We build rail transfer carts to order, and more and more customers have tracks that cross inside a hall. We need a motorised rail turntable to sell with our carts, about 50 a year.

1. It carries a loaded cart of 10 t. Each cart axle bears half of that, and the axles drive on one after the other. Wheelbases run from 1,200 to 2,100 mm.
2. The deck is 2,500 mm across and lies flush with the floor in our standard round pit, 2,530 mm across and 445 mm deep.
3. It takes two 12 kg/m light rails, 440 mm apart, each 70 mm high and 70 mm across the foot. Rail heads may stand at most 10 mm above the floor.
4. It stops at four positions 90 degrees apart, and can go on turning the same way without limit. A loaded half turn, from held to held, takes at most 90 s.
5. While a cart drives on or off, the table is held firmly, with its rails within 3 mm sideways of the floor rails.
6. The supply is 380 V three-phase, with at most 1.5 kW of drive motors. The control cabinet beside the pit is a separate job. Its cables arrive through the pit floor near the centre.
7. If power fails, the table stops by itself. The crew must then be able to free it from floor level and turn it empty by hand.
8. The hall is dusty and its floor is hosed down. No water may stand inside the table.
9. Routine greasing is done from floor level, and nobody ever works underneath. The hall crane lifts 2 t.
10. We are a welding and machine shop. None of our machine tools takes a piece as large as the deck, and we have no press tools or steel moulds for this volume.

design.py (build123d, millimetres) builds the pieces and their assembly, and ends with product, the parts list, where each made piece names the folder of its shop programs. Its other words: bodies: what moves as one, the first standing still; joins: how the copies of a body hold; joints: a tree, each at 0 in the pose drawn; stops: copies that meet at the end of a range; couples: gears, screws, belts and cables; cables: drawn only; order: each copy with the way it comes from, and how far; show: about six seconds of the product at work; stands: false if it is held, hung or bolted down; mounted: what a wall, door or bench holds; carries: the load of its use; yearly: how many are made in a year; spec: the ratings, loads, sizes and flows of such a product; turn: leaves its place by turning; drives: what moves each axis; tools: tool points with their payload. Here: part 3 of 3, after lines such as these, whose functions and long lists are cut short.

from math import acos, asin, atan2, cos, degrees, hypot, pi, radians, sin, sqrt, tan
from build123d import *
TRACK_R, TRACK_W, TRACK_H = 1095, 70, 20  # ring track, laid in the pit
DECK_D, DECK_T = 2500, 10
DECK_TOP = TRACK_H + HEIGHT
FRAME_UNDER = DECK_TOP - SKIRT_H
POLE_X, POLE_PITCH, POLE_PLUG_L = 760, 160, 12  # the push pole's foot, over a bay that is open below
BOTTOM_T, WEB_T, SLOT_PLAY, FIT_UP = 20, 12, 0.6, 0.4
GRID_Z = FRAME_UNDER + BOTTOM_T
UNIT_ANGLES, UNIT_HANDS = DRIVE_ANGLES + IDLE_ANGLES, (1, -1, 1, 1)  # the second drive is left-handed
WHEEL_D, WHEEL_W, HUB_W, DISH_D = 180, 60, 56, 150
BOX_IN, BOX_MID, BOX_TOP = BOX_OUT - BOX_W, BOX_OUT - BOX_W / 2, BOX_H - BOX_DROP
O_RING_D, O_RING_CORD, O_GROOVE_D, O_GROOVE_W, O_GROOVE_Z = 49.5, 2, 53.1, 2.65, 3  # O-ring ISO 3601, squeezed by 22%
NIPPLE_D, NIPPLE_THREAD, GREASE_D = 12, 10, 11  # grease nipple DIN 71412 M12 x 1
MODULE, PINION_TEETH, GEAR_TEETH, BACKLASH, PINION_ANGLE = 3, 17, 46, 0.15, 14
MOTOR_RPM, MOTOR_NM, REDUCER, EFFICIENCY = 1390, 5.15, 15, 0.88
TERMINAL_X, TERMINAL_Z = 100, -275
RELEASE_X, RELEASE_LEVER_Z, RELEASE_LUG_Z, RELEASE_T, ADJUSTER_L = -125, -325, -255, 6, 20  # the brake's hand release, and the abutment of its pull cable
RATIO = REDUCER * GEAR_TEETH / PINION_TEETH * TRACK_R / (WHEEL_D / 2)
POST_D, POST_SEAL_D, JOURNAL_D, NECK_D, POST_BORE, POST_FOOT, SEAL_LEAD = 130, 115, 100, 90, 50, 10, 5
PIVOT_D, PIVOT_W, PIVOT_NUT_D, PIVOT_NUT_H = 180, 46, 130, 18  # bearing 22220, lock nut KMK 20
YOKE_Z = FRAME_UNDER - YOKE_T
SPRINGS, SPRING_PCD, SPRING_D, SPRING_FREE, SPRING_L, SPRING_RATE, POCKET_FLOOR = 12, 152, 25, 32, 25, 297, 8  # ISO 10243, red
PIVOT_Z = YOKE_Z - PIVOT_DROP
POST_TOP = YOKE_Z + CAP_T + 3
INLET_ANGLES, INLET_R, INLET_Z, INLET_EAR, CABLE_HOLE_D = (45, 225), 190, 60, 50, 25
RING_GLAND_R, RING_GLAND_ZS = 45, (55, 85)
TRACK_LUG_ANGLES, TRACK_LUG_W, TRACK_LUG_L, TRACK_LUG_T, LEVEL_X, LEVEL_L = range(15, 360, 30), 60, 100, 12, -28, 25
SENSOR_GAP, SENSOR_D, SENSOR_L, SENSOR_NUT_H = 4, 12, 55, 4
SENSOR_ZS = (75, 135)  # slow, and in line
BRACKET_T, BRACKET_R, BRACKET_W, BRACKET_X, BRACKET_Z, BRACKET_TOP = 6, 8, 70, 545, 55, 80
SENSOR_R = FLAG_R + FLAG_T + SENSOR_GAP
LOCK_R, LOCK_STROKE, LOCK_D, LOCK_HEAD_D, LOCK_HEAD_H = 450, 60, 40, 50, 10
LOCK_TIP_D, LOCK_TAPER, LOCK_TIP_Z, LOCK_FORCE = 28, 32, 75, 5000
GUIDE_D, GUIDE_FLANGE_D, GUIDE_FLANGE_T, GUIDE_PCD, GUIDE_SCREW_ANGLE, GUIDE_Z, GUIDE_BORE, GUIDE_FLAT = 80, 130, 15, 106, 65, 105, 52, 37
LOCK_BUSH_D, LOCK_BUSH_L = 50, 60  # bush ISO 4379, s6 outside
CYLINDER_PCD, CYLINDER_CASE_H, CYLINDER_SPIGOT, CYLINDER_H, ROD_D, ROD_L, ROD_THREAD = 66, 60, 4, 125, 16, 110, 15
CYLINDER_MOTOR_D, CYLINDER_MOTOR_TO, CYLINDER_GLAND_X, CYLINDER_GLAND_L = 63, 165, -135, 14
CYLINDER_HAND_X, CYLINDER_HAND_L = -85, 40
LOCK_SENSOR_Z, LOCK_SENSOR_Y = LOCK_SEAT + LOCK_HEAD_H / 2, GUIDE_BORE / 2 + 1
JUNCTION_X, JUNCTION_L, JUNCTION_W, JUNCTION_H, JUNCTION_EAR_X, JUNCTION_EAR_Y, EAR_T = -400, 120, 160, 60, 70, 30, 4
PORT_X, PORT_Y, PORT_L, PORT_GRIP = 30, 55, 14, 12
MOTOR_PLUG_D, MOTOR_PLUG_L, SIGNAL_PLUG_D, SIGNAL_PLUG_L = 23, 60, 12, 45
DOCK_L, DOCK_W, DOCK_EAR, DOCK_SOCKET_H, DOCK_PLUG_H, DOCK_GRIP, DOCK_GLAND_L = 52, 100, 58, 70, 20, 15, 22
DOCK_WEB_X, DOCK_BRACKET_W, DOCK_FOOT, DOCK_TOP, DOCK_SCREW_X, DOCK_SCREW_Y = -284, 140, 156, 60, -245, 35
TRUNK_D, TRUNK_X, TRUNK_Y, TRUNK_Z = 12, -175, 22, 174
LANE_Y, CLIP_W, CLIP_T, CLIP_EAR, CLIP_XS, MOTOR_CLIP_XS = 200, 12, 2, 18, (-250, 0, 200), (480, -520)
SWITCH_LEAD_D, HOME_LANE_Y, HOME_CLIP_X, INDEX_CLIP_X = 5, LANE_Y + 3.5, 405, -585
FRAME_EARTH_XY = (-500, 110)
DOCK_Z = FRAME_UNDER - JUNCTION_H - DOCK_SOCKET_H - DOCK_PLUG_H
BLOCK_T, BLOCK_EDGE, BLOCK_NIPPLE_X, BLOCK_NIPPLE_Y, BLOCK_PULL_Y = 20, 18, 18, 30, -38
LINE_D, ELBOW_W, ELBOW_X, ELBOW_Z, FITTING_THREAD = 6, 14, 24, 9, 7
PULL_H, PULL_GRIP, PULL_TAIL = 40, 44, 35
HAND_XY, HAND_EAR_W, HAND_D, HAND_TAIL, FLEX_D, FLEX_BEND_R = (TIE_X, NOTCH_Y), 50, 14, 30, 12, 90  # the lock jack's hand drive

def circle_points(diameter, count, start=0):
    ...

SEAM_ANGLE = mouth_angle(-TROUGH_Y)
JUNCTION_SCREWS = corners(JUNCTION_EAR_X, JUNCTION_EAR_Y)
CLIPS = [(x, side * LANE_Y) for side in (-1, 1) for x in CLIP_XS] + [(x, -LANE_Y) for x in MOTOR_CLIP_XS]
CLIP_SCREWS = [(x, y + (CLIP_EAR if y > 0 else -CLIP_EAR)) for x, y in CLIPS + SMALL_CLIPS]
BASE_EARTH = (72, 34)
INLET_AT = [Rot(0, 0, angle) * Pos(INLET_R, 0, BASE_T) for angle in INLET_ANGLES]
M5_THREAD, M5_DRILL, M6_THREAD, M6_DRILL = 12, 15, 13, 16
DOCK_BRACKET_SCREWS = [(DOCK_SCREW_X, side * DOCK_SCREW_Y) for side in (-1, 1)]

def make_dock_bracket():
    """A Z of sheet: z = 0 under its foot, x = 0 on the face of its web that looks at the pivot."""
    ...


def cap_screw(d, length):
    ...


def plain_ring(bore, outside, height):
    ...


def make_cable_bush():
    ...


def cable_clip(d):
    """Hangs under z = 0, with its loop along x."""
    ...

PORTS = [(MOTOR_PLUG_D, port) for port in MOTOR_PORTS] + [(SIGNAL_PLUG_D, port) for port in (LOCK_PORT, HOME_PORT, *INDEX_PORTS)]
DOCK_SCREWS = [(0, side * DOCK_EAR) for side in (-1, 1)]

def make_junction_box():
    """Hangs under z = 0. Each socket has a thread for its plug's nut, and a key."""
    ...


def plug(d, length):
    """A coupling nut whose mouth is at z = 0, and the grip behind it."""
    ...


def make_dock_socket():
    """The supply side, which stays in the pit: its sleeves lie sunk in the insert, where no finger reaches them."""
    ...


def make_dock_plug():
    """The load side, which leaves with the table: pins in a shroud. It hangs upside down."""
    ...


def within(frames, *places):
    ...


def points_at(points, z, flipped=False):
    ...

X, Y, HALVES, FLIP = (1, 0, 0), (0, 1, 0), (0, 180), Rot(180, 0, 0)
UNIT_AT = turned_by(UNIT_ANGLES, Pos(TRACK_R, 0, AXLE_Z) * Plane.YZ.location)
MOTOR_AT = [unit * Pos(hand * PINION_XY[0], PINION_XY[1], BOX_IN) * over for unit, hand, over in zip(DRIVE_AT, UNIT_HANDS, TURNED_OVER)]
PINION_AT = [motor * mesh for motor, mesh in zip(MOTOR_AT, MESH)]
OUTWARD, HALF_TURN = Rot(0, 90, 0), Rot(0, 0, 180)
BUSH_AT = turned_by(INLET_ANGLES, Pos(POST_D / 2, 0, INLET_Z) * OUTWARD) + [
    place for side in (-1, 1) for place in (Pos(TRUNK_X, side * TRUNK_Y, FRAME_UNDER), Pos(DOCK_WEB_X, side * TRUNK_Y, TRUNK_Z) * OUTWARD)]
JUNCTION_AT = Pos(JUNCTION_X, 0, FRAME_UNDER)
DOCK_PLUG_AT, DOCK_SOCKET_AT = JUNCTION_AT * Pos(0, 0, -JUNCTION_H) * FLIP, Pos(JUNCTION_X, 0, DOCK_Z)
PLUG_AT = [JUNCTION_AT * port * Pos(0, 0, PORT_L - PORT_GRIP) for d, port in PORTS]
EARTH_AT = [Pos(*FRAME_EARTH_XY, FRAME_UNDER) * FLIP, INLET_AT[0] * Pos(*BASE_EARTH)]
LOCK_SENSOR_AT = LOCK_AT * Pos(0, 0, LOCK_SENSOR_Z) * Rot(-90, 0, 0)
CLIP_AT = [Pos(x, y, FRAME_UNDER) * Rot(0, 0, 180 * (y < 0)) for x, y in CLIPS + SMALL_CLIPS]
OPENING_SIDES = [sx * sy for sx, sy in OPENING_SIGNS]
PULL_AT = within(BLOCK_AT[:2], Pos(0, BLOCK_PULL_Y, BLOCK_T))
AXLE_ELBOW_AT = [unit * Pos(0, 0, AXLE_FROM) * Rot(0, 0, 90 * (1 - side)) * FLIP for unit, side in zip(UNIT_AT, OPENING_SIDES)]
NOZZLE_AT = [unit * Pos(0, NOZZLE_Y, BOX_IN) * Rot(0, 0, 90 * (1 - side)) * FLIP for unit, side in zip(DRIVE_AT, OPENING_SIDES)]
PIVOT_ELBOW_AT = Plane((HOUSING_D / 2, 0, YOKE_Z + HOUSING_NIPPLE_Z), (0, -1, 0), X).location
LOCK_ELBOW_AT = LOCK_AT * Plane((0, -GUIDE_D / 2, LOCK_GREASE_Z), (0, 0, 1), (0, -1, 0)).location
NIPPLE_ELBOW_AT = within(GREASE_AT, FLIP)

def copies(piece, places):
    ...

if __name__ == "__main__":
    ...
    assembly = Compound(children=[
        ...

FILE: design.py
        *copies(make_cable_bush(), BUSH_AT),  # Cable bush
        Pos(DOCK_WEB_X, 0, DOCK_Z - BRACKET_T) * HALF_TURN * make_dock_bracket(),  # Dock bracket-1
        *copies(cap_screw(8, 20), points_at(DOCK_BRACKET_SCREWS, YOKE_Z - BRACKET_T, True)),  # Dock bracket screw
        DOCK_PLUG_AT * make_dock_plug(),  # Dock plug-1
        DOCK_SOCKET_AT * make_dock_socket(),  # Dock socket-1
        *copies(cap_screw(5, 12), within([DOCK_SOCKET_AT, DOCK_PLUG_AT], *points_at(DOCK_SCREWS, EAR_T))),  # Dock screw
        JUNCTION_AT * make_junction_box(),  # Junction box-1
        *copies(cap_screw(6, 16), within([JUNCTION_AT], *points_at(JUNCTION_SCREWS, -EAR_T, True))),  # Box screw
        *copies(plug(MOTOR_PLUG_D, MOTOR_PLUG_L), PLUG_AT[:2]),  # Motor plug
        PLUG_AT[2] * plug(SIGNAL_PLUG_D, SIGNAL_PLUG_L),  # Lock plug-1
        *copies(plug(SIGNAL_PLUG_D, SIGNAL_PLUG_L), PLUG_AT[3:]),  # Switch plug
        *copies(cable_clip(TRUNK_D), CLIP_AT[:len(CLIPS)]),  # Cable clip
        *copies(cable_clip(SWITCH_LEAD_D), CLIP_AT[len(CLIPS):]),  # Small clip

        *copies(cap_screw(6, 12), points_at(CLIP_SCREWS, FRAME_UNDER - CLIP_T, True)),  # Clip screw
        *copies(plain_ring(6.4, 11, 0.7), EARTH_AT),  # Earth washer
        *copies(plain_ring(6.4, 12, 1), within(EARTH_AT, Pos(0, 0, 0.7))),  # Earth lug
        *copies(cap_screw(6, 12), within(EARTH_AT, Pos(0, 0, 1.7))),  # Earth screw
    ])


# ---------------------------------------------------------------- product

ORANGE, DARK, GREEN = "#f84a10 paint", "dark grey paint", "#1f6b55 paint"
S235, S355, C45, CRMO = "mild steel S235", "structural steel S355", "steel C45", "alloy steel 42CrMo4"
TWO, FOUR = (1, 2), (1, 2, 3, 4)


def named(piece, *numbers):
    return [f"{piece}-{n}" for n in numbers or (1,)]


def every(piece, count):
    return named(piece, *range(1, count + 1))


def share(piece, each, k):
    """The copies that belong to the k-th unit."""
    return named(piece, *range(each * (k - 1) + 1, each * k + 1))


def joined(kind, first, others):
    return [[a, b, kind] for a in first for b in others]


def made(material, finish, *names, **more):
    return {name: {"folder": name.lower().replace(" ", "_"), "material": material, "finish": finish, **more} for name in names}


def bought(name, finish, grams, **more):
    return {"bought": name, "finish": finish, "grams": grams, **more}


def thread(male, d, pitch, start, end, at=(0, 0)):
    return {"male": male, "d": d, "pitch": pitch, "from": [*at, start], "to": [*at, end]}


def put(names, way=(0, 0, 1), travel=60):
    return {"put": names, "from": list(way), "travel": travel}


def one_by_one(names, way=(0, 0, 1), travel=60):
    return [put([name], way, travel) for name in names]


def earth_stack(k):
    return [f"Earth {part}-{k}" for part in ("washer", "lug", "screw")]


def heading(angle, length=1):
    return (length * cos(radians(angle)), length * sin(radians(angle)), 0)


def spot(place, *point):
    return list((place * Pos(*point)).position)


def cable(d, body, path, finish="black rubber", frame=Pos(), bend=None):
    """A cable along straight runs, with bends of that radius, or of 3.3 diameters, at the corners of its path."""
    path = [Vector(spot(frame, *p)) for p in path]
    ways = [(b - a).normalized() for a, b in zip(path, path[1:])]
    through = [[body, list(path[0]), list(ways[0])]]
    for corner, before, after in zip(path[1:], ways, ways[1:]):
        setback = (bend or 3.3 * d) * tan(radians(before.get_angle(after)) / 2)
        through += [[body, list(corner - before * setback), list(before)], [body, list(corner + after * setback), list(after)]]
    return {"d": d, "finish": finish, "through": through + [[body, list(path[-1]), list(ways[-1])]]}


def lead(d, k, path):
    """From the k-th plug on the junction box along that path."""
    return cable(d, "table", [spot(PLUG_AT[k], 0, 0, MOTOR_PLUG_L if k < 2 else SIGNAL_PLUG_L), *path])


def along_lane(k, y, to):
    """Out from the k-th plug to the lane under a girder, and through its clips as far as x = to."""
    return [(PLUG_AT[k].position.X, y, PORT_Z), (CLIP_XS[0] - 40, y, CLIP_Z), (to, y, CLIP_Z)]


def into_motor(k):
    return [spot(MOTOR_AT[k], TERMINAL_X, 0, TERMINAL_Z - 110), spot(MOTOR_AT[k], TERMINAL_X, 0, TERMINAL_Z)]


def grease_line(k, elbow, run, between):
    """From the k-th nipple's elbow, straight for that run, through the points between, to the elbow that takes the grease in."""
    start = [spot(NIPPLE_ELBOW_AT[k], ELBOW_X + length, 0, ELBOW_Z) for length in (0, run)]
    return cable(LINE_D, "table", [*start, *between, spot(elbow, ELBOW_X, 0, ELBOW_Z)], "black plastic", bend=30)


def unit_line(k, unit, elbow, run, rise, inboard):
    """It runs under the frame to the wheel box, and down behind its inner wall at that distance from the axle."""
    return grease_line(k, elbow, run, [spot(UNIT_AT[unit], OPENING_SIDES[unit] * rise, BOX_TOP + 45, BOX_IN - inboard), spot(elbow, rise, 0, ELBOW_Z)])


def brake_cables(k):
    """The sheath from the pull to the motor's abutment, and the bare wire from there to the release lever."""
    sheath = [spot(PULL_AT[k], 0, 0, -PULL_TAIL), spot(PULL_AT[k], 0, 0, -PULL_TAIL - 90), *[spot(MOTOR_AT[k], RELEASE_X, 0, RELEASE_LUG_Z + ADJUSTER_L + run) for run in (90, 0)]]
    wire = [(RELEASE_X, 0, RELEASE_LUG_Z - RELEASE_T), (RELEASE_X, 0, RELEASE_LEVER_Z)]
    return [cable(6, "table", sheath, "black plastic", bend=60), cable(2, "table", wire, "steel", MOTOR_AT[k])]


def unit_names(k):
    """Outer wall, inner wall, flange, webs, top and shim of the k-th wheel unit."""
    kind, n = ("Drive", k) if k < 3 else ("Idle", k - 2)
    walls = [named(f"Left drive {side} wall") if k == 2 else named(f"{kind} {side} wall", n) for side in ("outer", "inner")]
    return *walls, named(f"{kind} flange", n), share(f"{kind} web", 2, n), named(f"{kind} top", n), named(f"{kind} shim", n)


def unit_joins(k):
    outer, inner, flange, webs, top = unit_names(k)[:5]
    ends, ribs = share("Box end", 2, k), share("Pedestal rib", 3, k)
    inner_cover = f"Wheel gear-{k}" if k < 3 else f"Drip cover-{k - 2}"
    return (joined("weld", outer + inner, ends) + joined("weld", flange, outer + inner + ends + webs + ribs) + joined("weld", webs, ribs)
            + joined("weld", top, webs + ribs) + joined("press", top, share("Unit dowel", 2, k))
            + joined("press", named("Wheel", k), share("Wheel bearing outer", 2, k))
            + [[f"Bearing cover-{k}", f"Wheel seal-{2 * k - 1}", "press"], [inner_cover, f"Wheel seal-{2 * k}", "press"]])


def wheel_body(k):
    inner = named("Wheel gear", k) + share("Gear screw", 6, k) if k < 3 else named("Drip cover", k - 2) + share("Cover screw", 6, k + 2)
    return named("Wheel", k) + share("Wheel bearing outer", 2, k) + share("Wheel seal", 2, k) + named("Bearing cover", k) + share("Cover screw", 6, k) + inner


def unit_steps(k):
    angle = UNIT_ANGLES[k - 1]
    out, inward, back, down = heading(angle), heading(angle, -1), heading(angle - 90 * UNIT_HANDS[k - 1]), (0, 0, -1)
    outer, inner, flange, webs, top, shims = unit_names(k)
    cover, screws = (named("Wheel gear", k), share("Gear screw", 6, k)) if k < 3 else (named("Drip cover", k - 2), share("Cover screw", 6, k + 2))
    bearing = lambda n: named("Wheel bearing inner", n) + named("Wheel bearing outer", n)
    wheel_set = [
        {"put": named("Wheel", k)}, put(bearing(2 * k - 1), out, 40), put(bearing(2 * k), inward, 40),
        {"group": f"outer cover {k}", "steps": [{"put": named("Bearing cover", k)}, put(named("Wheel seal", 2 * k - 1), inward, 20)]},
        put([f"@outer cover {k}"], out, 20), put(share("Cover screw", 6, k), out, 35),
        {"group": f"inner cover {k}", "steps": [
            {"put": cover}, put(named("Wheel seal", 2 * k), out, 20),
            {"group": f"inner land {k}", "steps": [{"put": named("Inner spacer", k)}, put(named("Spacer O-ring", 2 * k), inward, 10)]}, put([f"@inner land {k}"], out, 45)]},
        put([f"@inner cover {k}"], inward, 20), put(screws, inward, 55),
        {"group": f"outer land {k}", "steps": [{"put": named("Outer spacer", k)}, put(named("Spacer O-ring", 2 * k - 1), inward, 10)]},
        put([f"@outer land {k}"], out, 25)]
    steps = [
        {"put": flange}, put(webs), put(share("Pedestal rib", 3, k)), put(top), put(outer + inner, down, 30), put(share("Box end", 2, k), down, 160),
        {"group": f"wheel set {k}", "steps": wheel_set}, put([f"@wheel set {k}"], down, 150), put(named("Axle", k), inward, 170),
        put(named("Keeper", k), back, 20), put(share("Keeper screw", 2, k), inward, 25), put(named("Grease elbow", 8 + k), inward, 20)]
    if k < 3:
        keyed = PINION_AT[k - 1]
        way = lambda *v: list(Vector(spot(keyed, *v)) - keyed.position)
        drive = [{"put": named("Gear motor", k) + named("Motor shaft", k)}, put(named("Shaft key", k), way(1, 0, 0), 20),
                 put(named("Pinion", k), out, 45), put(named("Set screw", k), way(0, 1, 0), 20)]
        steps += [{"group": f"drive {k}", "steps": drive}, put([f"@drive {k}"], inward, 60)]
        steps += [{"put": [bolt], "path": [heading(angle, -22), list(Vector(spot(MOTOR_AT[k - 1], x, y, 0)) - MOTOR_AT[k - 1].position)]}
                  for bolt, (x, y) in zip(share("Motor bolt", 4, k), circle_points(120, 4, 45))]
        steps += [put(named("Gear nozzle", k), inward, 30)]
    return [{"group": f"wheel unit {k}", "steps": steps}, put(shims, down, 20), put([f"@wheel unit {k}"], down, 60),
            put(share("Unit washer", 4, k), down, 20), put(share("Unit bolt", 4, k), down, 50), put(share("Unit dowel", 2, k), down, 40)]


BELOW, GIRDER_WEBS = (0, 0, -1), every("Inner girder web", 2) + every("Outer girder web", 2)
CROSS_PLATES = every("Cross rib", 2) + every("Middle cross rib", 2) + every("Inner cross web", 2) + every("Outer cross web", 2)
STRINGERS = every("Long stringer", 4) + every("Middle stringer", 8) + every("Short stringer", 4)
BLOCKS = every("Drive block", 2) + every("Idle block", 2)
# For each quarter of the grid: the half in x (1 is +x) and the half in y (1 is +y) that it lies in
QUADRANTS = {1: (1, 1), 2: (1, 2), 3: (2, 2), 4: (2, 1)}

# All welds are MAG fillets, but the butt seams of skirt and deck, which are ground flush, and the studs, which are stud welded.
# The cells of the grid are primed before the deck closes them.
FRAME_JOINS = (
    joined("weld", named("Bottom plate"), GIRDER_WEBS + CROSS_PLATES + every("Lashing lug", 4) + every("Skirt half", 2))
    + joined("weld", GIRDER_WEBS + every("Girder flange", 2) + every("Trough", 2) + every("Skirt half", 2), CROSS_PLATES)
    + joined("weld", every("Cross rib", 2), every("Long stringer", 4) + named("Centre strip") + every("Side deck", 2))
    + [[block, f"Lifting rib-{q}", "weld"] for block, q in zip(BLOCKS, (2, 3, 1, 4))]
    + joined("weld", named("Centre strip") + every("Trough", 2), every("Strip end", 2)) + [["Skirt half-1", "Skirt half-2", "weld"]]
    + [j for k in TWO for j in joined("weld", named("Girder flange", k), named("Inner girder web", k) + named("Outer girder web", k) + named("Trough", k) + share("Rail stud", 8, k))
       + joined("weld", named("Skirt half", k), named("Side deck", k) + named("Strip end", k) + named("Trough", k))
       + joined("weld", named("Side deck", k), share("Long stringer", 2, k)) + joined("weld", named("Strip end", k), CROSS_PLATES[k - 1::2])
       + joined("weld", named("Trough", k), named("Side deck", k) + named("Centre strip"))]
    + [j for q, (x, y) in QUADRANTS.items() for j in
       joined("weld", named("Lifting rib", q), named("Middle cross rib", x) + named("Middle stringer", 2 * q))
       + joined("weld", share("Middle stringer", 2, q), named("Cross rib", x) + named("Middle cross rib", x))
       + joined("weld", named("Short stringer", q), named("Middle cross rib", x) + named("Inner cross web", x))
       + joined("weld", named("Opening plate", q), named("Lifting rib", q) + share("Middle stringer", 2, q) + CROSS_PLATES[x - 1:4:2] + named("Side deck", y))
       + joined("weld", named("Corner plate", q), named("Short stringer", q) + CROSS_PLATES[x + 1::2] + named("Opening plate", q))
       + joined("weld", named("Opening plate", q) + named("Corner plate", q), named("Trough", y) + named("Skirt half", y))])
BASE_JOINS = (
    joined("weld", named("Base plate"), named("Pivot post") + every("Post gusset", 4) + every("Switch flag", 4)) + joined("weld", named("Pivot post"), every("Post gusset", 4))
    + [j for k in FOUR for j in joined("weld", named("Track arc", k), named("Track arc", k % 4 + 1) + share("Track lug", 3, k))])
BASE = (every("Track arc", 4) + every("Track lug", 12) + every("Levelling screw", 12) + every("Post gusset", 4) + every("Switch flag", 4) + every("Lock socket", 4)
        + every("Socket screw", 16) + every("Inlet screw", 4) + every("Slip ring screw", 4) + every("Cable bush", 2) + earth_stack(2)
        + [f"{n}-1" for n in ("Base plate", "Pivot post", "Supply inlet", "Signal inlet", "Pivot bearing inner", "Pivot nut", "Slip ring stator")])
MOVING = {**{f"wheel {k}": wheel_body(k) for k in FOUR},
          **{f"pinion {k}": [f"{n}-{k}" for n in ("Motor shaft", "Shaft key", "Pinion", "Set screw")] for k in TWO},
          "lock pin": ["Lock pin-1", "Lock rod-1"]}
TABLE_COUNTS = {
    1: ("Pivot bearing outer", "Pivot housing", "Pivot cap", "Pivot yoke", "Lower pivot seal", "Upper pivot seal", "Slip ring rotor", "Slip ring pin", "Bottom plate",
        "Centre strip", "Drive outer wall", "Drive inner wall", "Left drive outer wall", "Left drive inner wall", "Lock guide", "Lock bush", "Lock cylinder", "Lock switch",
        "Switch bracket", "Dock bracket", "Dock plug", "Dock socket", "Junction box", "Lock plug", "Earth washer", "Earth lug", "Earth screw",
        "Thrust ring", "Nipple arm", "Hand drive"),
    2: ("Inner girder web", "Outer girder web", "Cross rib", "Middle cross rib", "Inner cross web", "Outer cross web", "Side deck", "Strip end", "Girder flange", "Trough",
        "Skirt half", "Idle outer wall", "Idle inner wall", "Drive flange", "Idle flange", "Drive top", "Idle top", "Drive shim", "Idle shim", "Gear motor", "Bracket screw",
        "Index switch", "Guide pin", "Dock bracket screw", "Motor plug", "Guide horn", "Horn bolt", "Arm screw", "Drive block", "Idle block", "Gear nozzle", "Brake pull"),
    3: ("Switch plug", "Small clip"),
    4: ("Opening plate", "Corner plate", "Lifting rib", "Long stringer", "Short stringer", "Lashing lug", "Drive web", "Idle web", "Outer spacer", "Inner spacer", "Axle",
        "Keeper", "Cylinder screw", "Guide screw", "Tie screw", "Box screw", "Dock screw"),
    5: ("Switch nut",),
    6: ("Cap screw",),
    8: ("Middle stringer", "Housing screw", "Box end", "Unit dowel", "Wheel bearing inner", "Spacer O-ring", "Keeper screw", "Motor bolt", "Cable clip", "Grease nipple", "Pole plug"),
    11: ("Clip screw",),
    12: ("Pedestal rib", "Hold-down spring"),
    14: ("Grease elbow",),
    16: ("Rail stud", "Unit washer", "Unit bolt"),
}
TABLE = named("Cable bush", 3, 4, 5, 6) + [n for count, pieces in TABLE_COUNTS.items() for piece in pieces for n in every(piece, count)]

BACK = (-1, 0, 0)
FRAME_STEPS = [
    {"put": named("Bottom plate")}, put(GIRDER_WEBS), put(CROSS_PLATES, travel=150), put(STRINGERS, travel=150), put(every("Lifting rib", 4), travel=150),
    put(every("Girder flange", 2), travel=100), put(every("Rail stud", 16)), put(every("Trough", 2), travel=100),
    put(named("Skirt half", 1), heading(90 + degrees(SEAM_ANGLE)), 1300), put(named("Skirt half", 2), heading(270 + degrees(SEAM_ANGLE)), 1300),
    put(named("Centre strip") + every("Side deck", 2)), put(every("Strip end", 2) + every("Opening plate", 4)), put(every("Corner plate", 4)),
    put(every("Lashing lug", 4), BELOW), put(BLOCKS, BELOW, 30)]
SERVICE_STEPS = [
    put(every("Grease nipple", 6) + named("Grease nipple", 8), travel=160), put(every("Grease elbow", 6) + named("Grease elbow", 8), BELOW, 20),
    put(named("Grease elbow", 14), (0, -1, 0), 20), put(every("Brake pull", 2), travel=190), put(named("Hand drive"), BELOW, 50),
    put(every("Pole plug", 8), travel=20)]
LOCK_STEPS = [
    {"put": named("Lock guide")}, put(named("Lock bush"), BELOW, 70),
    {"group": "pin", "steps": [{"put": named("Lock cylinder") + named("Lock rod")}, put(named("Lock pin"), BELOW, 25)]},
    put(["@pin"], travel=250), put(every("Cylinder screw", 4), travel=75), put(named("Lock switch"), Y, 25), put(named("Switch nut", 5), Y, 55)]
SWITCH_STEPS = [
    {"put": named("Switch bracket")}, put(every("Index switch", 2), BACK, 40), put(named("Switch nut", 1, 3), X, 25), put(named("Switch nut", 2, 4), BACK, 35)]
WIRING_STEPS = [
    put(named("Junction box"), BELOW, 20), put(every("Box screw", 4), BELOW, 70), put(named("Dock plug"), BELOW, 20), put(named("Dock screw", 3, 4), BELOW, 25),
    *one_by_one(earth_stack(1), BELOW, 20),
    put(every("Motor plug", 2), (0, -1, 0), 20), put(named("Lock plug") + named("Switch plug"), Y, 20), put(named("Switch plug", 2, 3), BACK, 20),
    put(every("Cable clip", 8) + every("Small clip", 3), BELOW, 20), put(every("Clip screw", 11), BELOW, 20)]
YOKE_STEPS = [
    {"put": named("Pivot yoke")}, put(every("Guide pin", 2), travel=25), put(every("Guide horn", 2), travel=20), put(every("Horn bolt", 2), BELOW, 50),
    {"group": "housing", "steps": [{"put": named("Pivot housing")}, put(named("Lower pivot seal"), BELOW, 20), put(named("Grease elbow", 13), X, 20)]},
    put(["@housing"], BELOW, 20), put(every("Housing screw", 8), BELOW, 45), put(named("Dock bracket"), BELOW, 20), put(every("Dock bracket screw", 2), BELOW, 25),
    put(named("Cable bush", 3, 5), travel=25), put(named("Cable bush", 4, 6), X, 25), put(named("Dock socket"), travel=20), put(named("Dock screw", 1, 2), travel=25),
    put(named("Nipple arm"), BELOW, 20), put(every("Arm screw", 2), BELOW, 40), put(named("Grease nipple", 7), travel=20), put(named("Grease elbow", 7), BELOW, 20)]
PIVOT_STEPS = [
    {"put": named("Base plate")}, put(named("Pivot post")), put(every("Post gusset", 4), travel=300), put(every("Switch flag", 4), travel=20),
    put(every("Lock socket", 4), travel=20), put(every("Socket screw", 16), travel=35),
    *[put(named("Cable bush", k + 1), heading(angle), 30) for k, angle in enumerate(INLET_ANGLES)],
    put(named("Supply inlet") + named("Signal inlet"), travel=20), put(every("Inlet screw", 4), travel=25), *one_by_one(earth_stack(2), travel=20),
    {"group": "yoke", "steps": YOKE_STEPS}, put(["@yoke"], travel=170), put(every("Hold-down spring", SPRINGS), travel=135), put(named("Thrust ring"), travel=110),
    put(named("Pivot bearing inner") + named("Pivot bearing outer"), travel=100), put(named("Pivot nut"), travel=55),
    {"group": "cap", "steps": [{"put": named("Pivot cap")}, put(named("Upper pivot seal"), BELOW, 45), put(named("Slip ring pin"), travel=20)]},
    put(["@cap"], travel=55), put(every("Cap screw", 6), travel=40), put(named("Slip ring stator") + named("Slip ring rotor"), travel=30), put(every("Slip ring screw", 4), travel=25)]
TABLE_STEPS = [
    *FRAME_STEPS, {"group": "lock", "steps": LOCK_STEPS}, put(["@lock"], BELOW, 160), put(every("Guide screw", 4), BELOW, 40),
    {"group": "switches", "steps": SWITCH_STEPS}, put(["@switches"], BELOW, 30), put(every("Bracket screw", 2), BELOW, 25),
    *[step for k in FOUR for step in unit_steps(k)], *SERVICE_STEPS, *WIRING_STEPS]

GEAR_MOTOR = f"flange gear motor 380 V 0.75 kW {MOTOR_RPM} rpm with spring brake, hand release lever, thermal switch and cycloidal reducer {REDUCER}:1"
SLIP_RING = "capsule slip ring, 6 x 10 A 400 V and 10 x 10 A 24 V, with a barrier between them"
LOCK_CYLINDER = f"electric linear actuator (worm screw jack) 24 V 130 W, {LOCK_FORCE} N, stroke {LOCK_STROKE}, self-locking, with guided rod, limit switches and hand drive inlet, IP66"
DOCK = "floating docking connector IP65, 6 poles 400 V 16 A and 12 poles 24 V 10 A, two of them pilot contacts"
EARTH = "#7ab020 plastic"
PORT_Z, LOCK_GLAND_X, LOOP_X = FRAME_UNDER - JUNCTION_H / 2, LOCK_R + CYLINDER_GLAND_X, SENSOR_R + SENSOR_L + 40
CLIP_Z, SMALL_CLIP_Z = [FRAME_UNDER - CLIP_T - d / 2 for d in (TRUNK_D, SWITCH_LEAD_D)]
FLEX_Z = FRAME_UNDER - HAND_TAIL - FLEX_BEND_R - 5

product = {
    "name": "Motorised rail turntable",
    "yearly": 50,
    "pieces": {
        **made(S235, ORANGE, "Bottom plate", "Inner girder web", "Outer girder web", "Cross rib", "Inner cross web", "Outer cross web", "Lifting rib",
               "Middle cross rib", "Long stringer", "Middle stringer", "Short stringer", "Girder flange", "Trough", "Skirt half",
               "Side deck", "Opening plate", "Corner plate", "Centre strip", "Strip end", "Lashing lug",
               "Drive outer wall", "Drive inner wall", "Left drive outer wall", "Left drive inner wall", "Idle outer wall", "Idle inner wall", "Box end",
               "Drive flange", "Idle flange", "Drive web", "Idle web", "Pedestal rib", "Drive top", "Idle top", "Keeper", "Switch bracket", "Pivot yoke", "Dock bracket",
               "Drive block", "Idle block", "Nipple arm"),
        **made(S235, DARK, "Base plate", "Post gusset", "Switch flag"),
        **made(S355, DARK, "Pivot post"),
        **made(C45, "steel", "Track arc"),
        **made(S355, "steel", "Track lug"),
        **made("ductile iron", ORANGE, "Pivot housing"),
        **made(C45, ORANGE, "Axle", "Pivot cap"),
        **made(C45, ORANGE, "Lock guide", threads=[{"male": False, "d": SENSOR_D, "pitch": 1, "from": [0, GUIDE_FLAT, LOCK_SENSOR_Z], "to": [0, GUIDE_BORE / 2, LOCK_SENSOR_Z]}]),
        **made(C45, "steel", "Outer spacer", "Inner spacer", "Bearing cover", "Drip cover", "Guide pin", "Thrust ring"),
        **made(C45, "blackened steel", "Guide horn"),
        **made(CRMO, "steel", "Wheel", "Wheel gear", "Pinion", "Lock pin"),
        **made(CRMO, "blackened steel", "Lock socket"),
        **made("galvanised steel DX51D", "zinc steel", "Drive shim", "Idle shim"),
        **{name: {"bought": standard} for name, standard in {
            "Socket screw": "ISO4762 M10x25", "Inlet screw": "ISO4762 M6x16", "Cap screw": "ISO4762 M8x30", "Housing screw": "ISO4762 M12x35",
            "Slip ring screw": "ISO4762 M5x16", "Slip ring pin": "ISO2338 8x40", "Unit washer": "ISO7089 M16", "Unit bolt": "ISO4017 M16x35",
            "Cover screw": "ISO10642 M8x25", "Gear screw": "ISO4762 M8x35", "Keeper screw": "ISO4762 M8x16", "Tie screw": "ISO4762 M12x35",
            "Set screw": "ISO4026 M6x8", "Motor bolt": "ISO4017 M8x20", "Cylinder screw": "ISO4762 M6x70", "Guide screw": "ISO4762 M12x30",
            "Bracket screw": "ISO4762 M8x16", "Dock bracket screw": "ISO4762 M8x20", "Dock screw": "ISO4762 M5x12", "Box screw": "ISO4762 M6x16",
            "Horn bolt": "ISO4017 M16x45", "Arm screw": "ISO4762 M8x35", "Clip screw": "ISO4762 M6x12", "Earth screw": "ISO4762 M6x12", "Levelling screw": f"ISO4026 M12x{LEVEL_L}",
            "Pole plug": f"ISO4026 M12x{POLE_PLUG_L}"}.items()},
        "Spacer O-ring": {"bought": f"ORING {O_RING_D}x{O_RING_CORD}", "material": "rubber NBR"},
        "Unit dowel": bought("dowel pin with M6 puller thread ISO 8735 10 x 30", "steel", 16),
        "Rail stud": bought("weld stud ISO 13918 M10 x 50", ORANGE, 28, material=S235),
        **{f"Wheel bearing {ring}": bought("spherical roller bearing 22210 C3, 50 x 90 x 23", "steel", grams) for ring, grams in (("inner", 400), ("outer", 220))},
        **{f"Pivot bearing {ring}": bought("spherical roller bearing 22220, 100 x 180 x 46", "steel", grams) for ring, grams in (("inner", 3200), ("outer", 1700))},
        "Pivot nut": bought("lock nut KMK 20, M100 x 2", "steel", 700, threads=[thread(False, JOURNAL_D, 2, 0, PIVOT_NUT_H)]),
        "Wheel seal": bought("shaft seal DIN 3760 60 x 75 x 8 NBR", "black rubber", 22, material="rubber NBR"),
        "Lower pivot seal": bought("shaft seal DIN 3760 115 x 140 x 12 NBR", "black rubber", 95, material="rubber NBR"),
        "Upper pivot seal": bought("shaft seal DIN 3760 90 x 110 x 12 NBR", "black rubber", 65, material="rubber NBR"),
        "Grease nipple": bought("grease nipple DIN 71412 A M12 x 1", "zinc steel", 12, threads=[thread(True, NIPPLE_D, 1, 0, -FITTING_THREAD)]),
        **{name: bought(f"{kind} M12 x 1 taper, with compression union for tube {LINE_D}", "zinc steel", 35, threads=[thread(True, NIPPLE_D, 1, 0, -FITTING_THREAD)])
           for name, kind in (("Grease elbow", "male elbow"), ("Gear nozzle", "grease nozzle, angled,"))},
        "Brake pull": bought("turn-to-lock T-handle of a pull cable, M12 x 1, stroke 25", "red plastic", 55, threads=[thread(True, NIPPLE_D, 1, 0, 1 - BLOCK_T)]),
        "Hand drive": bought("end fitting M14 x 1.5 of a flexible shaft 6 in a sheath of 12", "zinc steel", 80, threads=[thread(True, HAND_D, 1.5, 0, BOTTOM_T)]),
        "Hold-down spring": bought(f"die spring ISO 10243, {SPRING_D} x {SPRING_FREE} free length, {SPRING_RATE} N/mm", "red paint", 50, material="spring steel"),
        "Gear motor": bought(GEAR_MOTOR, GREEN, 31500),
        "Motor shaft": bought(GEAR_MOTOR, "steel", 500),
        "Shaft key": bought("parallel key DIN 6885 A 8 x 7 x 28", "steel", 12),
        "Slip ring stator": bought(SLIP_RING, "aluminium", 400),
        "Slip ring rotor": bought(SLIP_RING, "black plastic", 550),
        "Supply inlet": bought("junction box IP67 with keyed 7-pole inlet socket, 400 V 16 A", "grey plastic", 550),
        "Signal inlet": bought("junction box IP67 with keyed 12-pole inlet socket, 24 V 10 A", "grey plastic", 550),
        "Lock cylinder": bought(LOCK_CYLINDER, "aluminium", 3000),
        "Lock rod": bought(LOCK_CYLINDER, "steel", 180, threads=[thread(True, 10, 1.5, 0, -ROD_THREAD)]),
        "Lock bush": bought("bronze bush ISO 4379 40 x 50 x 60, with grease grooves and holes", "bronze", 370, material="phosphor bronze"),
        **{name: bought(f"inductive proximity sensor M12 x 1, 24 V, {kind}", "nickel", 30, threads=[thread(True, SENSOR_D, 1, 0, SENSOR_L - 8)])
           for name, kind in (("Index switch", "not flush, range 8 mm"), ("Lock switch", "flush, range 4 mm"))},
        "Switch nut": bought("thin nut M12 x 1", "nickel", 5, threads=[thread(False, SENSOR_D, 1, 0, SENSOR_NUT_H)]),
        "Cable bush": bought(f"push-in cable grommet {CABLE_HOLE_D}, rubber", "black rubber", 6, material="rubber EPDM"),
        "Cable clip": bought(f"lined P-clip DIN 3016, {TRUNK_D} mm", "zinc steel", 8),
        "Small clip": bought(f"lined P-clip DIN 3016, {SWITCH_LEAD_D} mm", "zinc steel", 5),
        "Junction box": bought("distribution box IP67, 400 V 16 A, with two keyed M23 and four keyed M12 sockets", "aluminium", 1300,
                               threads=[thread(False, 5, 0.8, -JUNCTION_H, M5_THREAD - JUNCTION_H, p) for p in DOCK_SCREWS]
                               + [{"male": True, "d": d, "pitch": 1, "from": spot(port, 0, 0, 0), "to": spot(port, 0, 0, PORT_L)} for d, port in PORTS]),
        "Dock plug": bought(f"male half of a {DOCK}", "aluminium", 260),
        "Dock socket": bought(f"female half, finger-safe, of a {DOCK}", "aluminium", 480),
        **{name: bought(kind, finish, grams, threads=[thread(False, d, 1, 0, PORT_GRIP)]) for name, kind, finish, grams, d in (
            ("Motor plug", "keyed plug M23, 8 poles, 630 V 16 A", "nickel", 110, MOTOR_PLUG_D),
            ("Lock plug", "keyed plug M12 T-coded, 4 poles, 24 V 12 A", "black plastic", 18, SIGNAL_PLUG_D),
            ("Switch plug", "keyed plug M12 A-coded, 4 poles, 24 V 4 A", "black plastic", 15, SIGNAL_PLUG_D))},
        "Earth lug": bought("ring terminal M6 for the earth wire", "tin", 0.8),
        "Earth washer": bought("toothed lock washer DIN 6797 A M6", "zinc steel", 0.3),
    },
    "bodies": {"base": BASE, "table": TABLE, **MOVING},
    "joins": FRAME_JOINS + BASE_JOINS + [j for k in FOUR for j in unit_joins(k)] + [
        ["Pivot housing-1", "Lower pivot seal-1", "press"], ["Pivot cap-1", "Upper pivot seal-1", "press"],
        ["Pivot cap-1", "Slip ring pin-1", "press"], ["Lock guide-1", "Lock bush-1", "press"], *joined("press", named("Pivot yoke"), every("Guide pin", 2)),
        *[[wall, f"Cable bush-{k + 1}", "press"] for k, wall in enumerate(2 * ["Pivot post-1"] + 2 * ["Pivot yoke-1", "Dock bracket-1"])]],
    "joints": [
        {"name": "turn", "type": "hinge", "on": "base", "moves": "table", "at": [0, 0, PIVOT_Z + PIVOT_W / 2], "axis": [0, 0, 1]},
        *[{"name": f"wheel {k}", "type": "hinge", "on": "table", "moves": f"wheel {k}", "at": spot(UNIT_AT[k - 1], 0, 0, 0), "axis": heading(UNIT_ANGLES[k - 1])} for k in FOUR],
        *[{"name": f"pinion {k}", "type": "hinge", "on": "table", "moves": f"pinion {k}", "at": spot(MOTOR_AT[k - 1], 0, 0, 0), "axis": heading(UNIT_ANGLES[k - 1])} for k in TWO],
        {"name": "lock", "type": "slide", "on": "table", "moves": "lock pin", "at": [LOCK_R, 0, GUIDE_Z + LOCK_BUSH_L / 2], "axis": [0, 0, -1], "range": [0, LOCK_STROKE]}],
    "stops": [{"joint": "lock", "at": 0, "between": ["Lock pin-1", "Lock cylinder-1"]}, {"joint": "lock", "at": LOCK_STROKE, "between": ["Lock pin-1", "Lock guide-1"]}],
    "couples": [
        *[{"follows": f"wheel {k}", "drive": "turn", "ratio": -TRACK_R / (WHEEL_D / 2), "between": [f"Wheel-{k}", f"Track arc-{UNIT_ANGLES[k - 1] % 360 // 90 + 1}"], "friction": True} for k in FOUR],
        *[{"follows": f"pinion {k}", "drive": f"wheel {k}", "ratio": -GEAR_TEETH / PINION_TEETH, "between": [f"Pinion-{k}", f"Wheel gear-{k}"]} for k in TWO]],
    # Each gear motor gives half of the table's torque; the inverter allows 1.5 times the rated current.
    # The motors turn the pinions, and the table only through the wheels' grip, which gives 3 kN m when it is empty and 11 kN m loaded
    # The rim runs at 22 m/min at 50 Hz; the inverter is set to 18 Hz (1 rpm) with a load, up to 68 Hz (30 m/min) without, and 3 Hz to creep.
    "drives": [
        *[{"joint": "turn", "by": [f"Gear motor-{k}", f"Motor shaft-{k}"], "rated": round(MOTOR_NM * RATIO * EFFICIENCY), "peak": round(1.5 * MOTOR_NM * RATIO * EFFICIENCY),
           "speed": round(6 * MOTOR_RPM / RATIO), "brake": True} for k in TWO],
        {"joint": "lock", "by": ["Lock cylinder-1", "Lock rod-1"], "rated": LOCK_FORCE, "peak": LOCK_FORCE, "speed": 5, "brake": True}],
    "tools": [{"on": "Centre strip-1", "at": [0, 0, DECK_TOP], "payload_kg": 10000}],
    "carries": [{"on": every("Trough", 2), "newtons": 98100}],
    "stands": False,
    "mounted": named("Base plate") + every("Track lug", 12),
    # The cabinet stands upright beside the pit, over 3.2 m from the table's centre to clear the push pole, with its isolator, stop and reset buttons, pendant, radio aerial and horn. It is left out, and the
    #   cables end at the two inlets on the base. From each a trunk runs through post, slip ring (10 A a way) and dock to the junction box.
    # Supply trunk, 7 x 1.5 mm2, screened, 380 V from the cabinet's breaker (C10) through two contactors in series:
    #   motors: inverter 1.5 kW (4.1 A, 6.2 A peak) with safe torque off and braking resistor; three cores; a plug and lead to each motor (1.85 A, 2.8 A peak);
    #   brakes: brake relay; two cores; 0.2 A each, in the motors' leads; they close without current;
    #   earth: one core, to the motors, and to the earth screws of base and frame.
    # Signal trunk, 12 x 1 mm2:
    #   lock jack: a 24 V 10 A supply behind the two contactors, and a reversing driver with current limit; two cores each way; 5.5 A;
    #   switches: the 24 V 2 A control supply on two cores; slow, in line, pin home and pin up (the jack's limit switch) on a core each, to the logic relay;
    #   pilot loop: two cores from the safety relay's guard input, through the dock's two short pins, both motor plugs and both windings' thermal switches.
    #     Undoing the tie screws or pulling a motor plug opens it and drops both contactors, before the dock's power pins part.
    # Stop: the buttons on cabinet and pendant and the radio's stop output are wired in two channels to the safety relay, all outside the pit. It blocks the
    #   inverter and drops both contactors, which cuts motors, brakes and lock jack. The logic relay reads it and clears its command; nothing moves until
    #   the contactors have reported open, the reset button is pressed and a new command is given.
    # Cycle: the table turns only with the pin up, slows on a flag's band, and creeps on from its tongue's edge for a time that is set at the cabinet
    #   (0.65 s for 6 mm), so nothing under the deck is ever adjusted. The brakes stay open while the pin draws it into line, and close when the pin is home.
    # Without power: the pulls in the two openings on the drives' side, beside the cart, hold both brakes open. The reducers run backward, so the table is
    #   pushed round by its pole (0.33 kN plus the reducers' drag), or with 10 t drawn round by a lifting rib (3 kN). A socket through a notch winds the lock pin up.
    # Grease lines are hard PA12 tube 6 x 1.5, which carries itself from fitting to fitting.
    "cables": [
        *[cable(TRUNK_D, "base", [(INLET_R - 62, 0, INLET_Z), (6.5, 0, INLET_Z - 5), (6.5, 0, POST_TOP - 3)], frame=Rot(0, 0, angle)) for angle in INLET_ANGLES],
        *[cable(TRUNK_D, "table", [(-RING_GLAND_R, 0, POST_TOP + z), (TRUNK_X, y, POST_TOP + z), (TRUNK_X, y, TRUNK_Z), (JUNCTION_X + DOCK_L / 2 + DOCK_GLAND_L, y, TRUNK_Z)])
          for z, y in zip(RING_GLAND_ZS, (-TRUNK_Y, TRUNK_Y))],
        lead(12, 0, along_lane(0, -LANE_Y, MOTOR_CLIP_XS[0] + 70) + into_motor(0)),
        lead(12, 1, [(JUNCTION_X - PORT_X, -LANE_Y, PORT_Z), *[(MOTOR_CLIP_XS[1] + run, -LANE_Y, CLIP_Z) for run in (20, -45)]] + into_motor(1)),
        lead(7, 2, along_lane(2, LANE_Y - 2.5, CLIP_XS[-1] + 30) + [
            (LOCK_GLAND_X, LANE_Y - 2.5, PORT_Z), (LOCK_GLAND_X, 0, PORT_Z), (LOCK_GLAND_X, 0, GRID_Z - CYLINDER_GLAND_L)]),
        lead(SWITCH_LEAD_D, 3, along_lane(3, HOME_LANE_Y, CLIP_XS[-1] + 30) + [
            (HOME_CLIP_X - 30, HOME_LANE_Y, SMALL_CLIP_Z), (LOCK_R, HOME_LANE_Y, SMALL_CLIP_Z),
            *[spot(LOCK_SENSOR_AT, 0, 0, LOCK_SENSOR_Y + SENSOR_L + run) for run in (30, 0)]]),
        *[lead(SWITCH_LEAD_D, 4 + k, [(INDEX_CLIP_X + 60, y, PORT_Z), (INDEX_CLIP_X + 20, y, SMALL_CLIP_Z), (-LOOP_X, y, SMALL_CLIP_Z), (-LOOP_X, y, z), (-LOOP_X, 0, z),
                                      (-SENSOR_R - SENSOR_L, 0, z)]) for k, (y, z) in enumerate(zip((PORT_Y, -PORT_Y), SENSOR_ZS))],
        *[unit_line(k, k, AXLE_ELBOW_AT[k], 70, 90, 35) for k in range(4)],
        *[unit_line(4 + k, k, NOZZLE_AT[k], 45, 60, 60) for k in range(2)],
        grease_line(6, PIVOT_ELBOW_AT, 40, [spot(PIVOT_ELBOW_AT, ELBOW_X + 50, 0, ELBOW_Z)]),
        grease_line(7, LOCK_ELBOW_AT, 40, [spot(LOCK_ELBOW_AT, ELBOW_X + 70, 0, ELBOW_Z)]),
        *brake_cables(0), *brake_cables(1),
        cable(FLEX_D, "table", [(LOCK_R + CYLINDER_HAND_X, 0, GRID_Z - CYLINDER_HAND_L), (LOCK_R + CYLINDER_HAND_X, 0, FLEX_Z), (*HAND_XY, FLEX_Z),
                                (*HAND_XY, FRAME_UNDER - HAND_TAIL)], "black plastic", bend=FLEX_BEND_R),
        cable(3, "table", [(JUNCTION_X - 50, JUNCTION_W / 2, FRAME_UNDER - 8), (JUNCTION_X - 50, FRAME_EARTH_XY[1], FRAME_UNDER - 8),
                           (FRAME_EARTH_XY[0] + 6, FRAME_EARTH_XY[1], FRAME_UNDER - 2)], EARTH),
        cable(3, "base", [(40, BASE_EARTH[1], 25), (52, BASE_EARTH[1], 25), (52, BASE_EARTH[1], 2), (BASE_EARTH[0] - 6, BASE_EARTH[1], 2)], EARTH, INLET_AT[0])],
    # The frame is turned over after welding, and what comes from below goes in from above then. Track and pivot are levelled, anchored, grouted and plugged
    # in while the pit is open; the approach rails are laid to the locked table. The tie screws draw the yoke up off its rest, against the springs.
    # All greasing is done from above. For repairs the isolator is locked off, the four tie screws are undone and the table is lifted off by its ribs; the dock
    # parts by itself, and nobody works under the table. In use, the deck and the pit's wall guard gears and wheels.
    # The lock rod and all screws but those for earth have a locking patch (DIN 267-28).
    "order": [
        {"put": named("Track arc", 1)}, *one_by_one(named("Track arc", 2, 3, 4)), put(every("Track lug", 12)), put(every("Levelling screw", 12), travel=20),
        {"group": "pivot", "steps": PIVOT_STEPS}, put(["@pivot"], travel=40),
        {"group": "turntable", "steps": TABLE_STEPS}, put(["@turntable"], travel=400), put(every("Tie screw", 4), travel=190)],
    "show": [
        {"move": {"turn": 90}, "seconds": 2.5}, {"move": {"lock": LOCK_STROKE}, "seconds": 0.6}, {"move": {"lock": 0}, "seconds": 0.6},
        {"move": {"turn": 180}, "seconds": 2.5}, {"move": {"lock": LOCK_STROKE}, "seconds": 0.6}],
    "spec": {"size": [DECK_D, DECK_D, DECK_TOP], "grams": 1650000, "volts": 380, "watts": 1500},
}
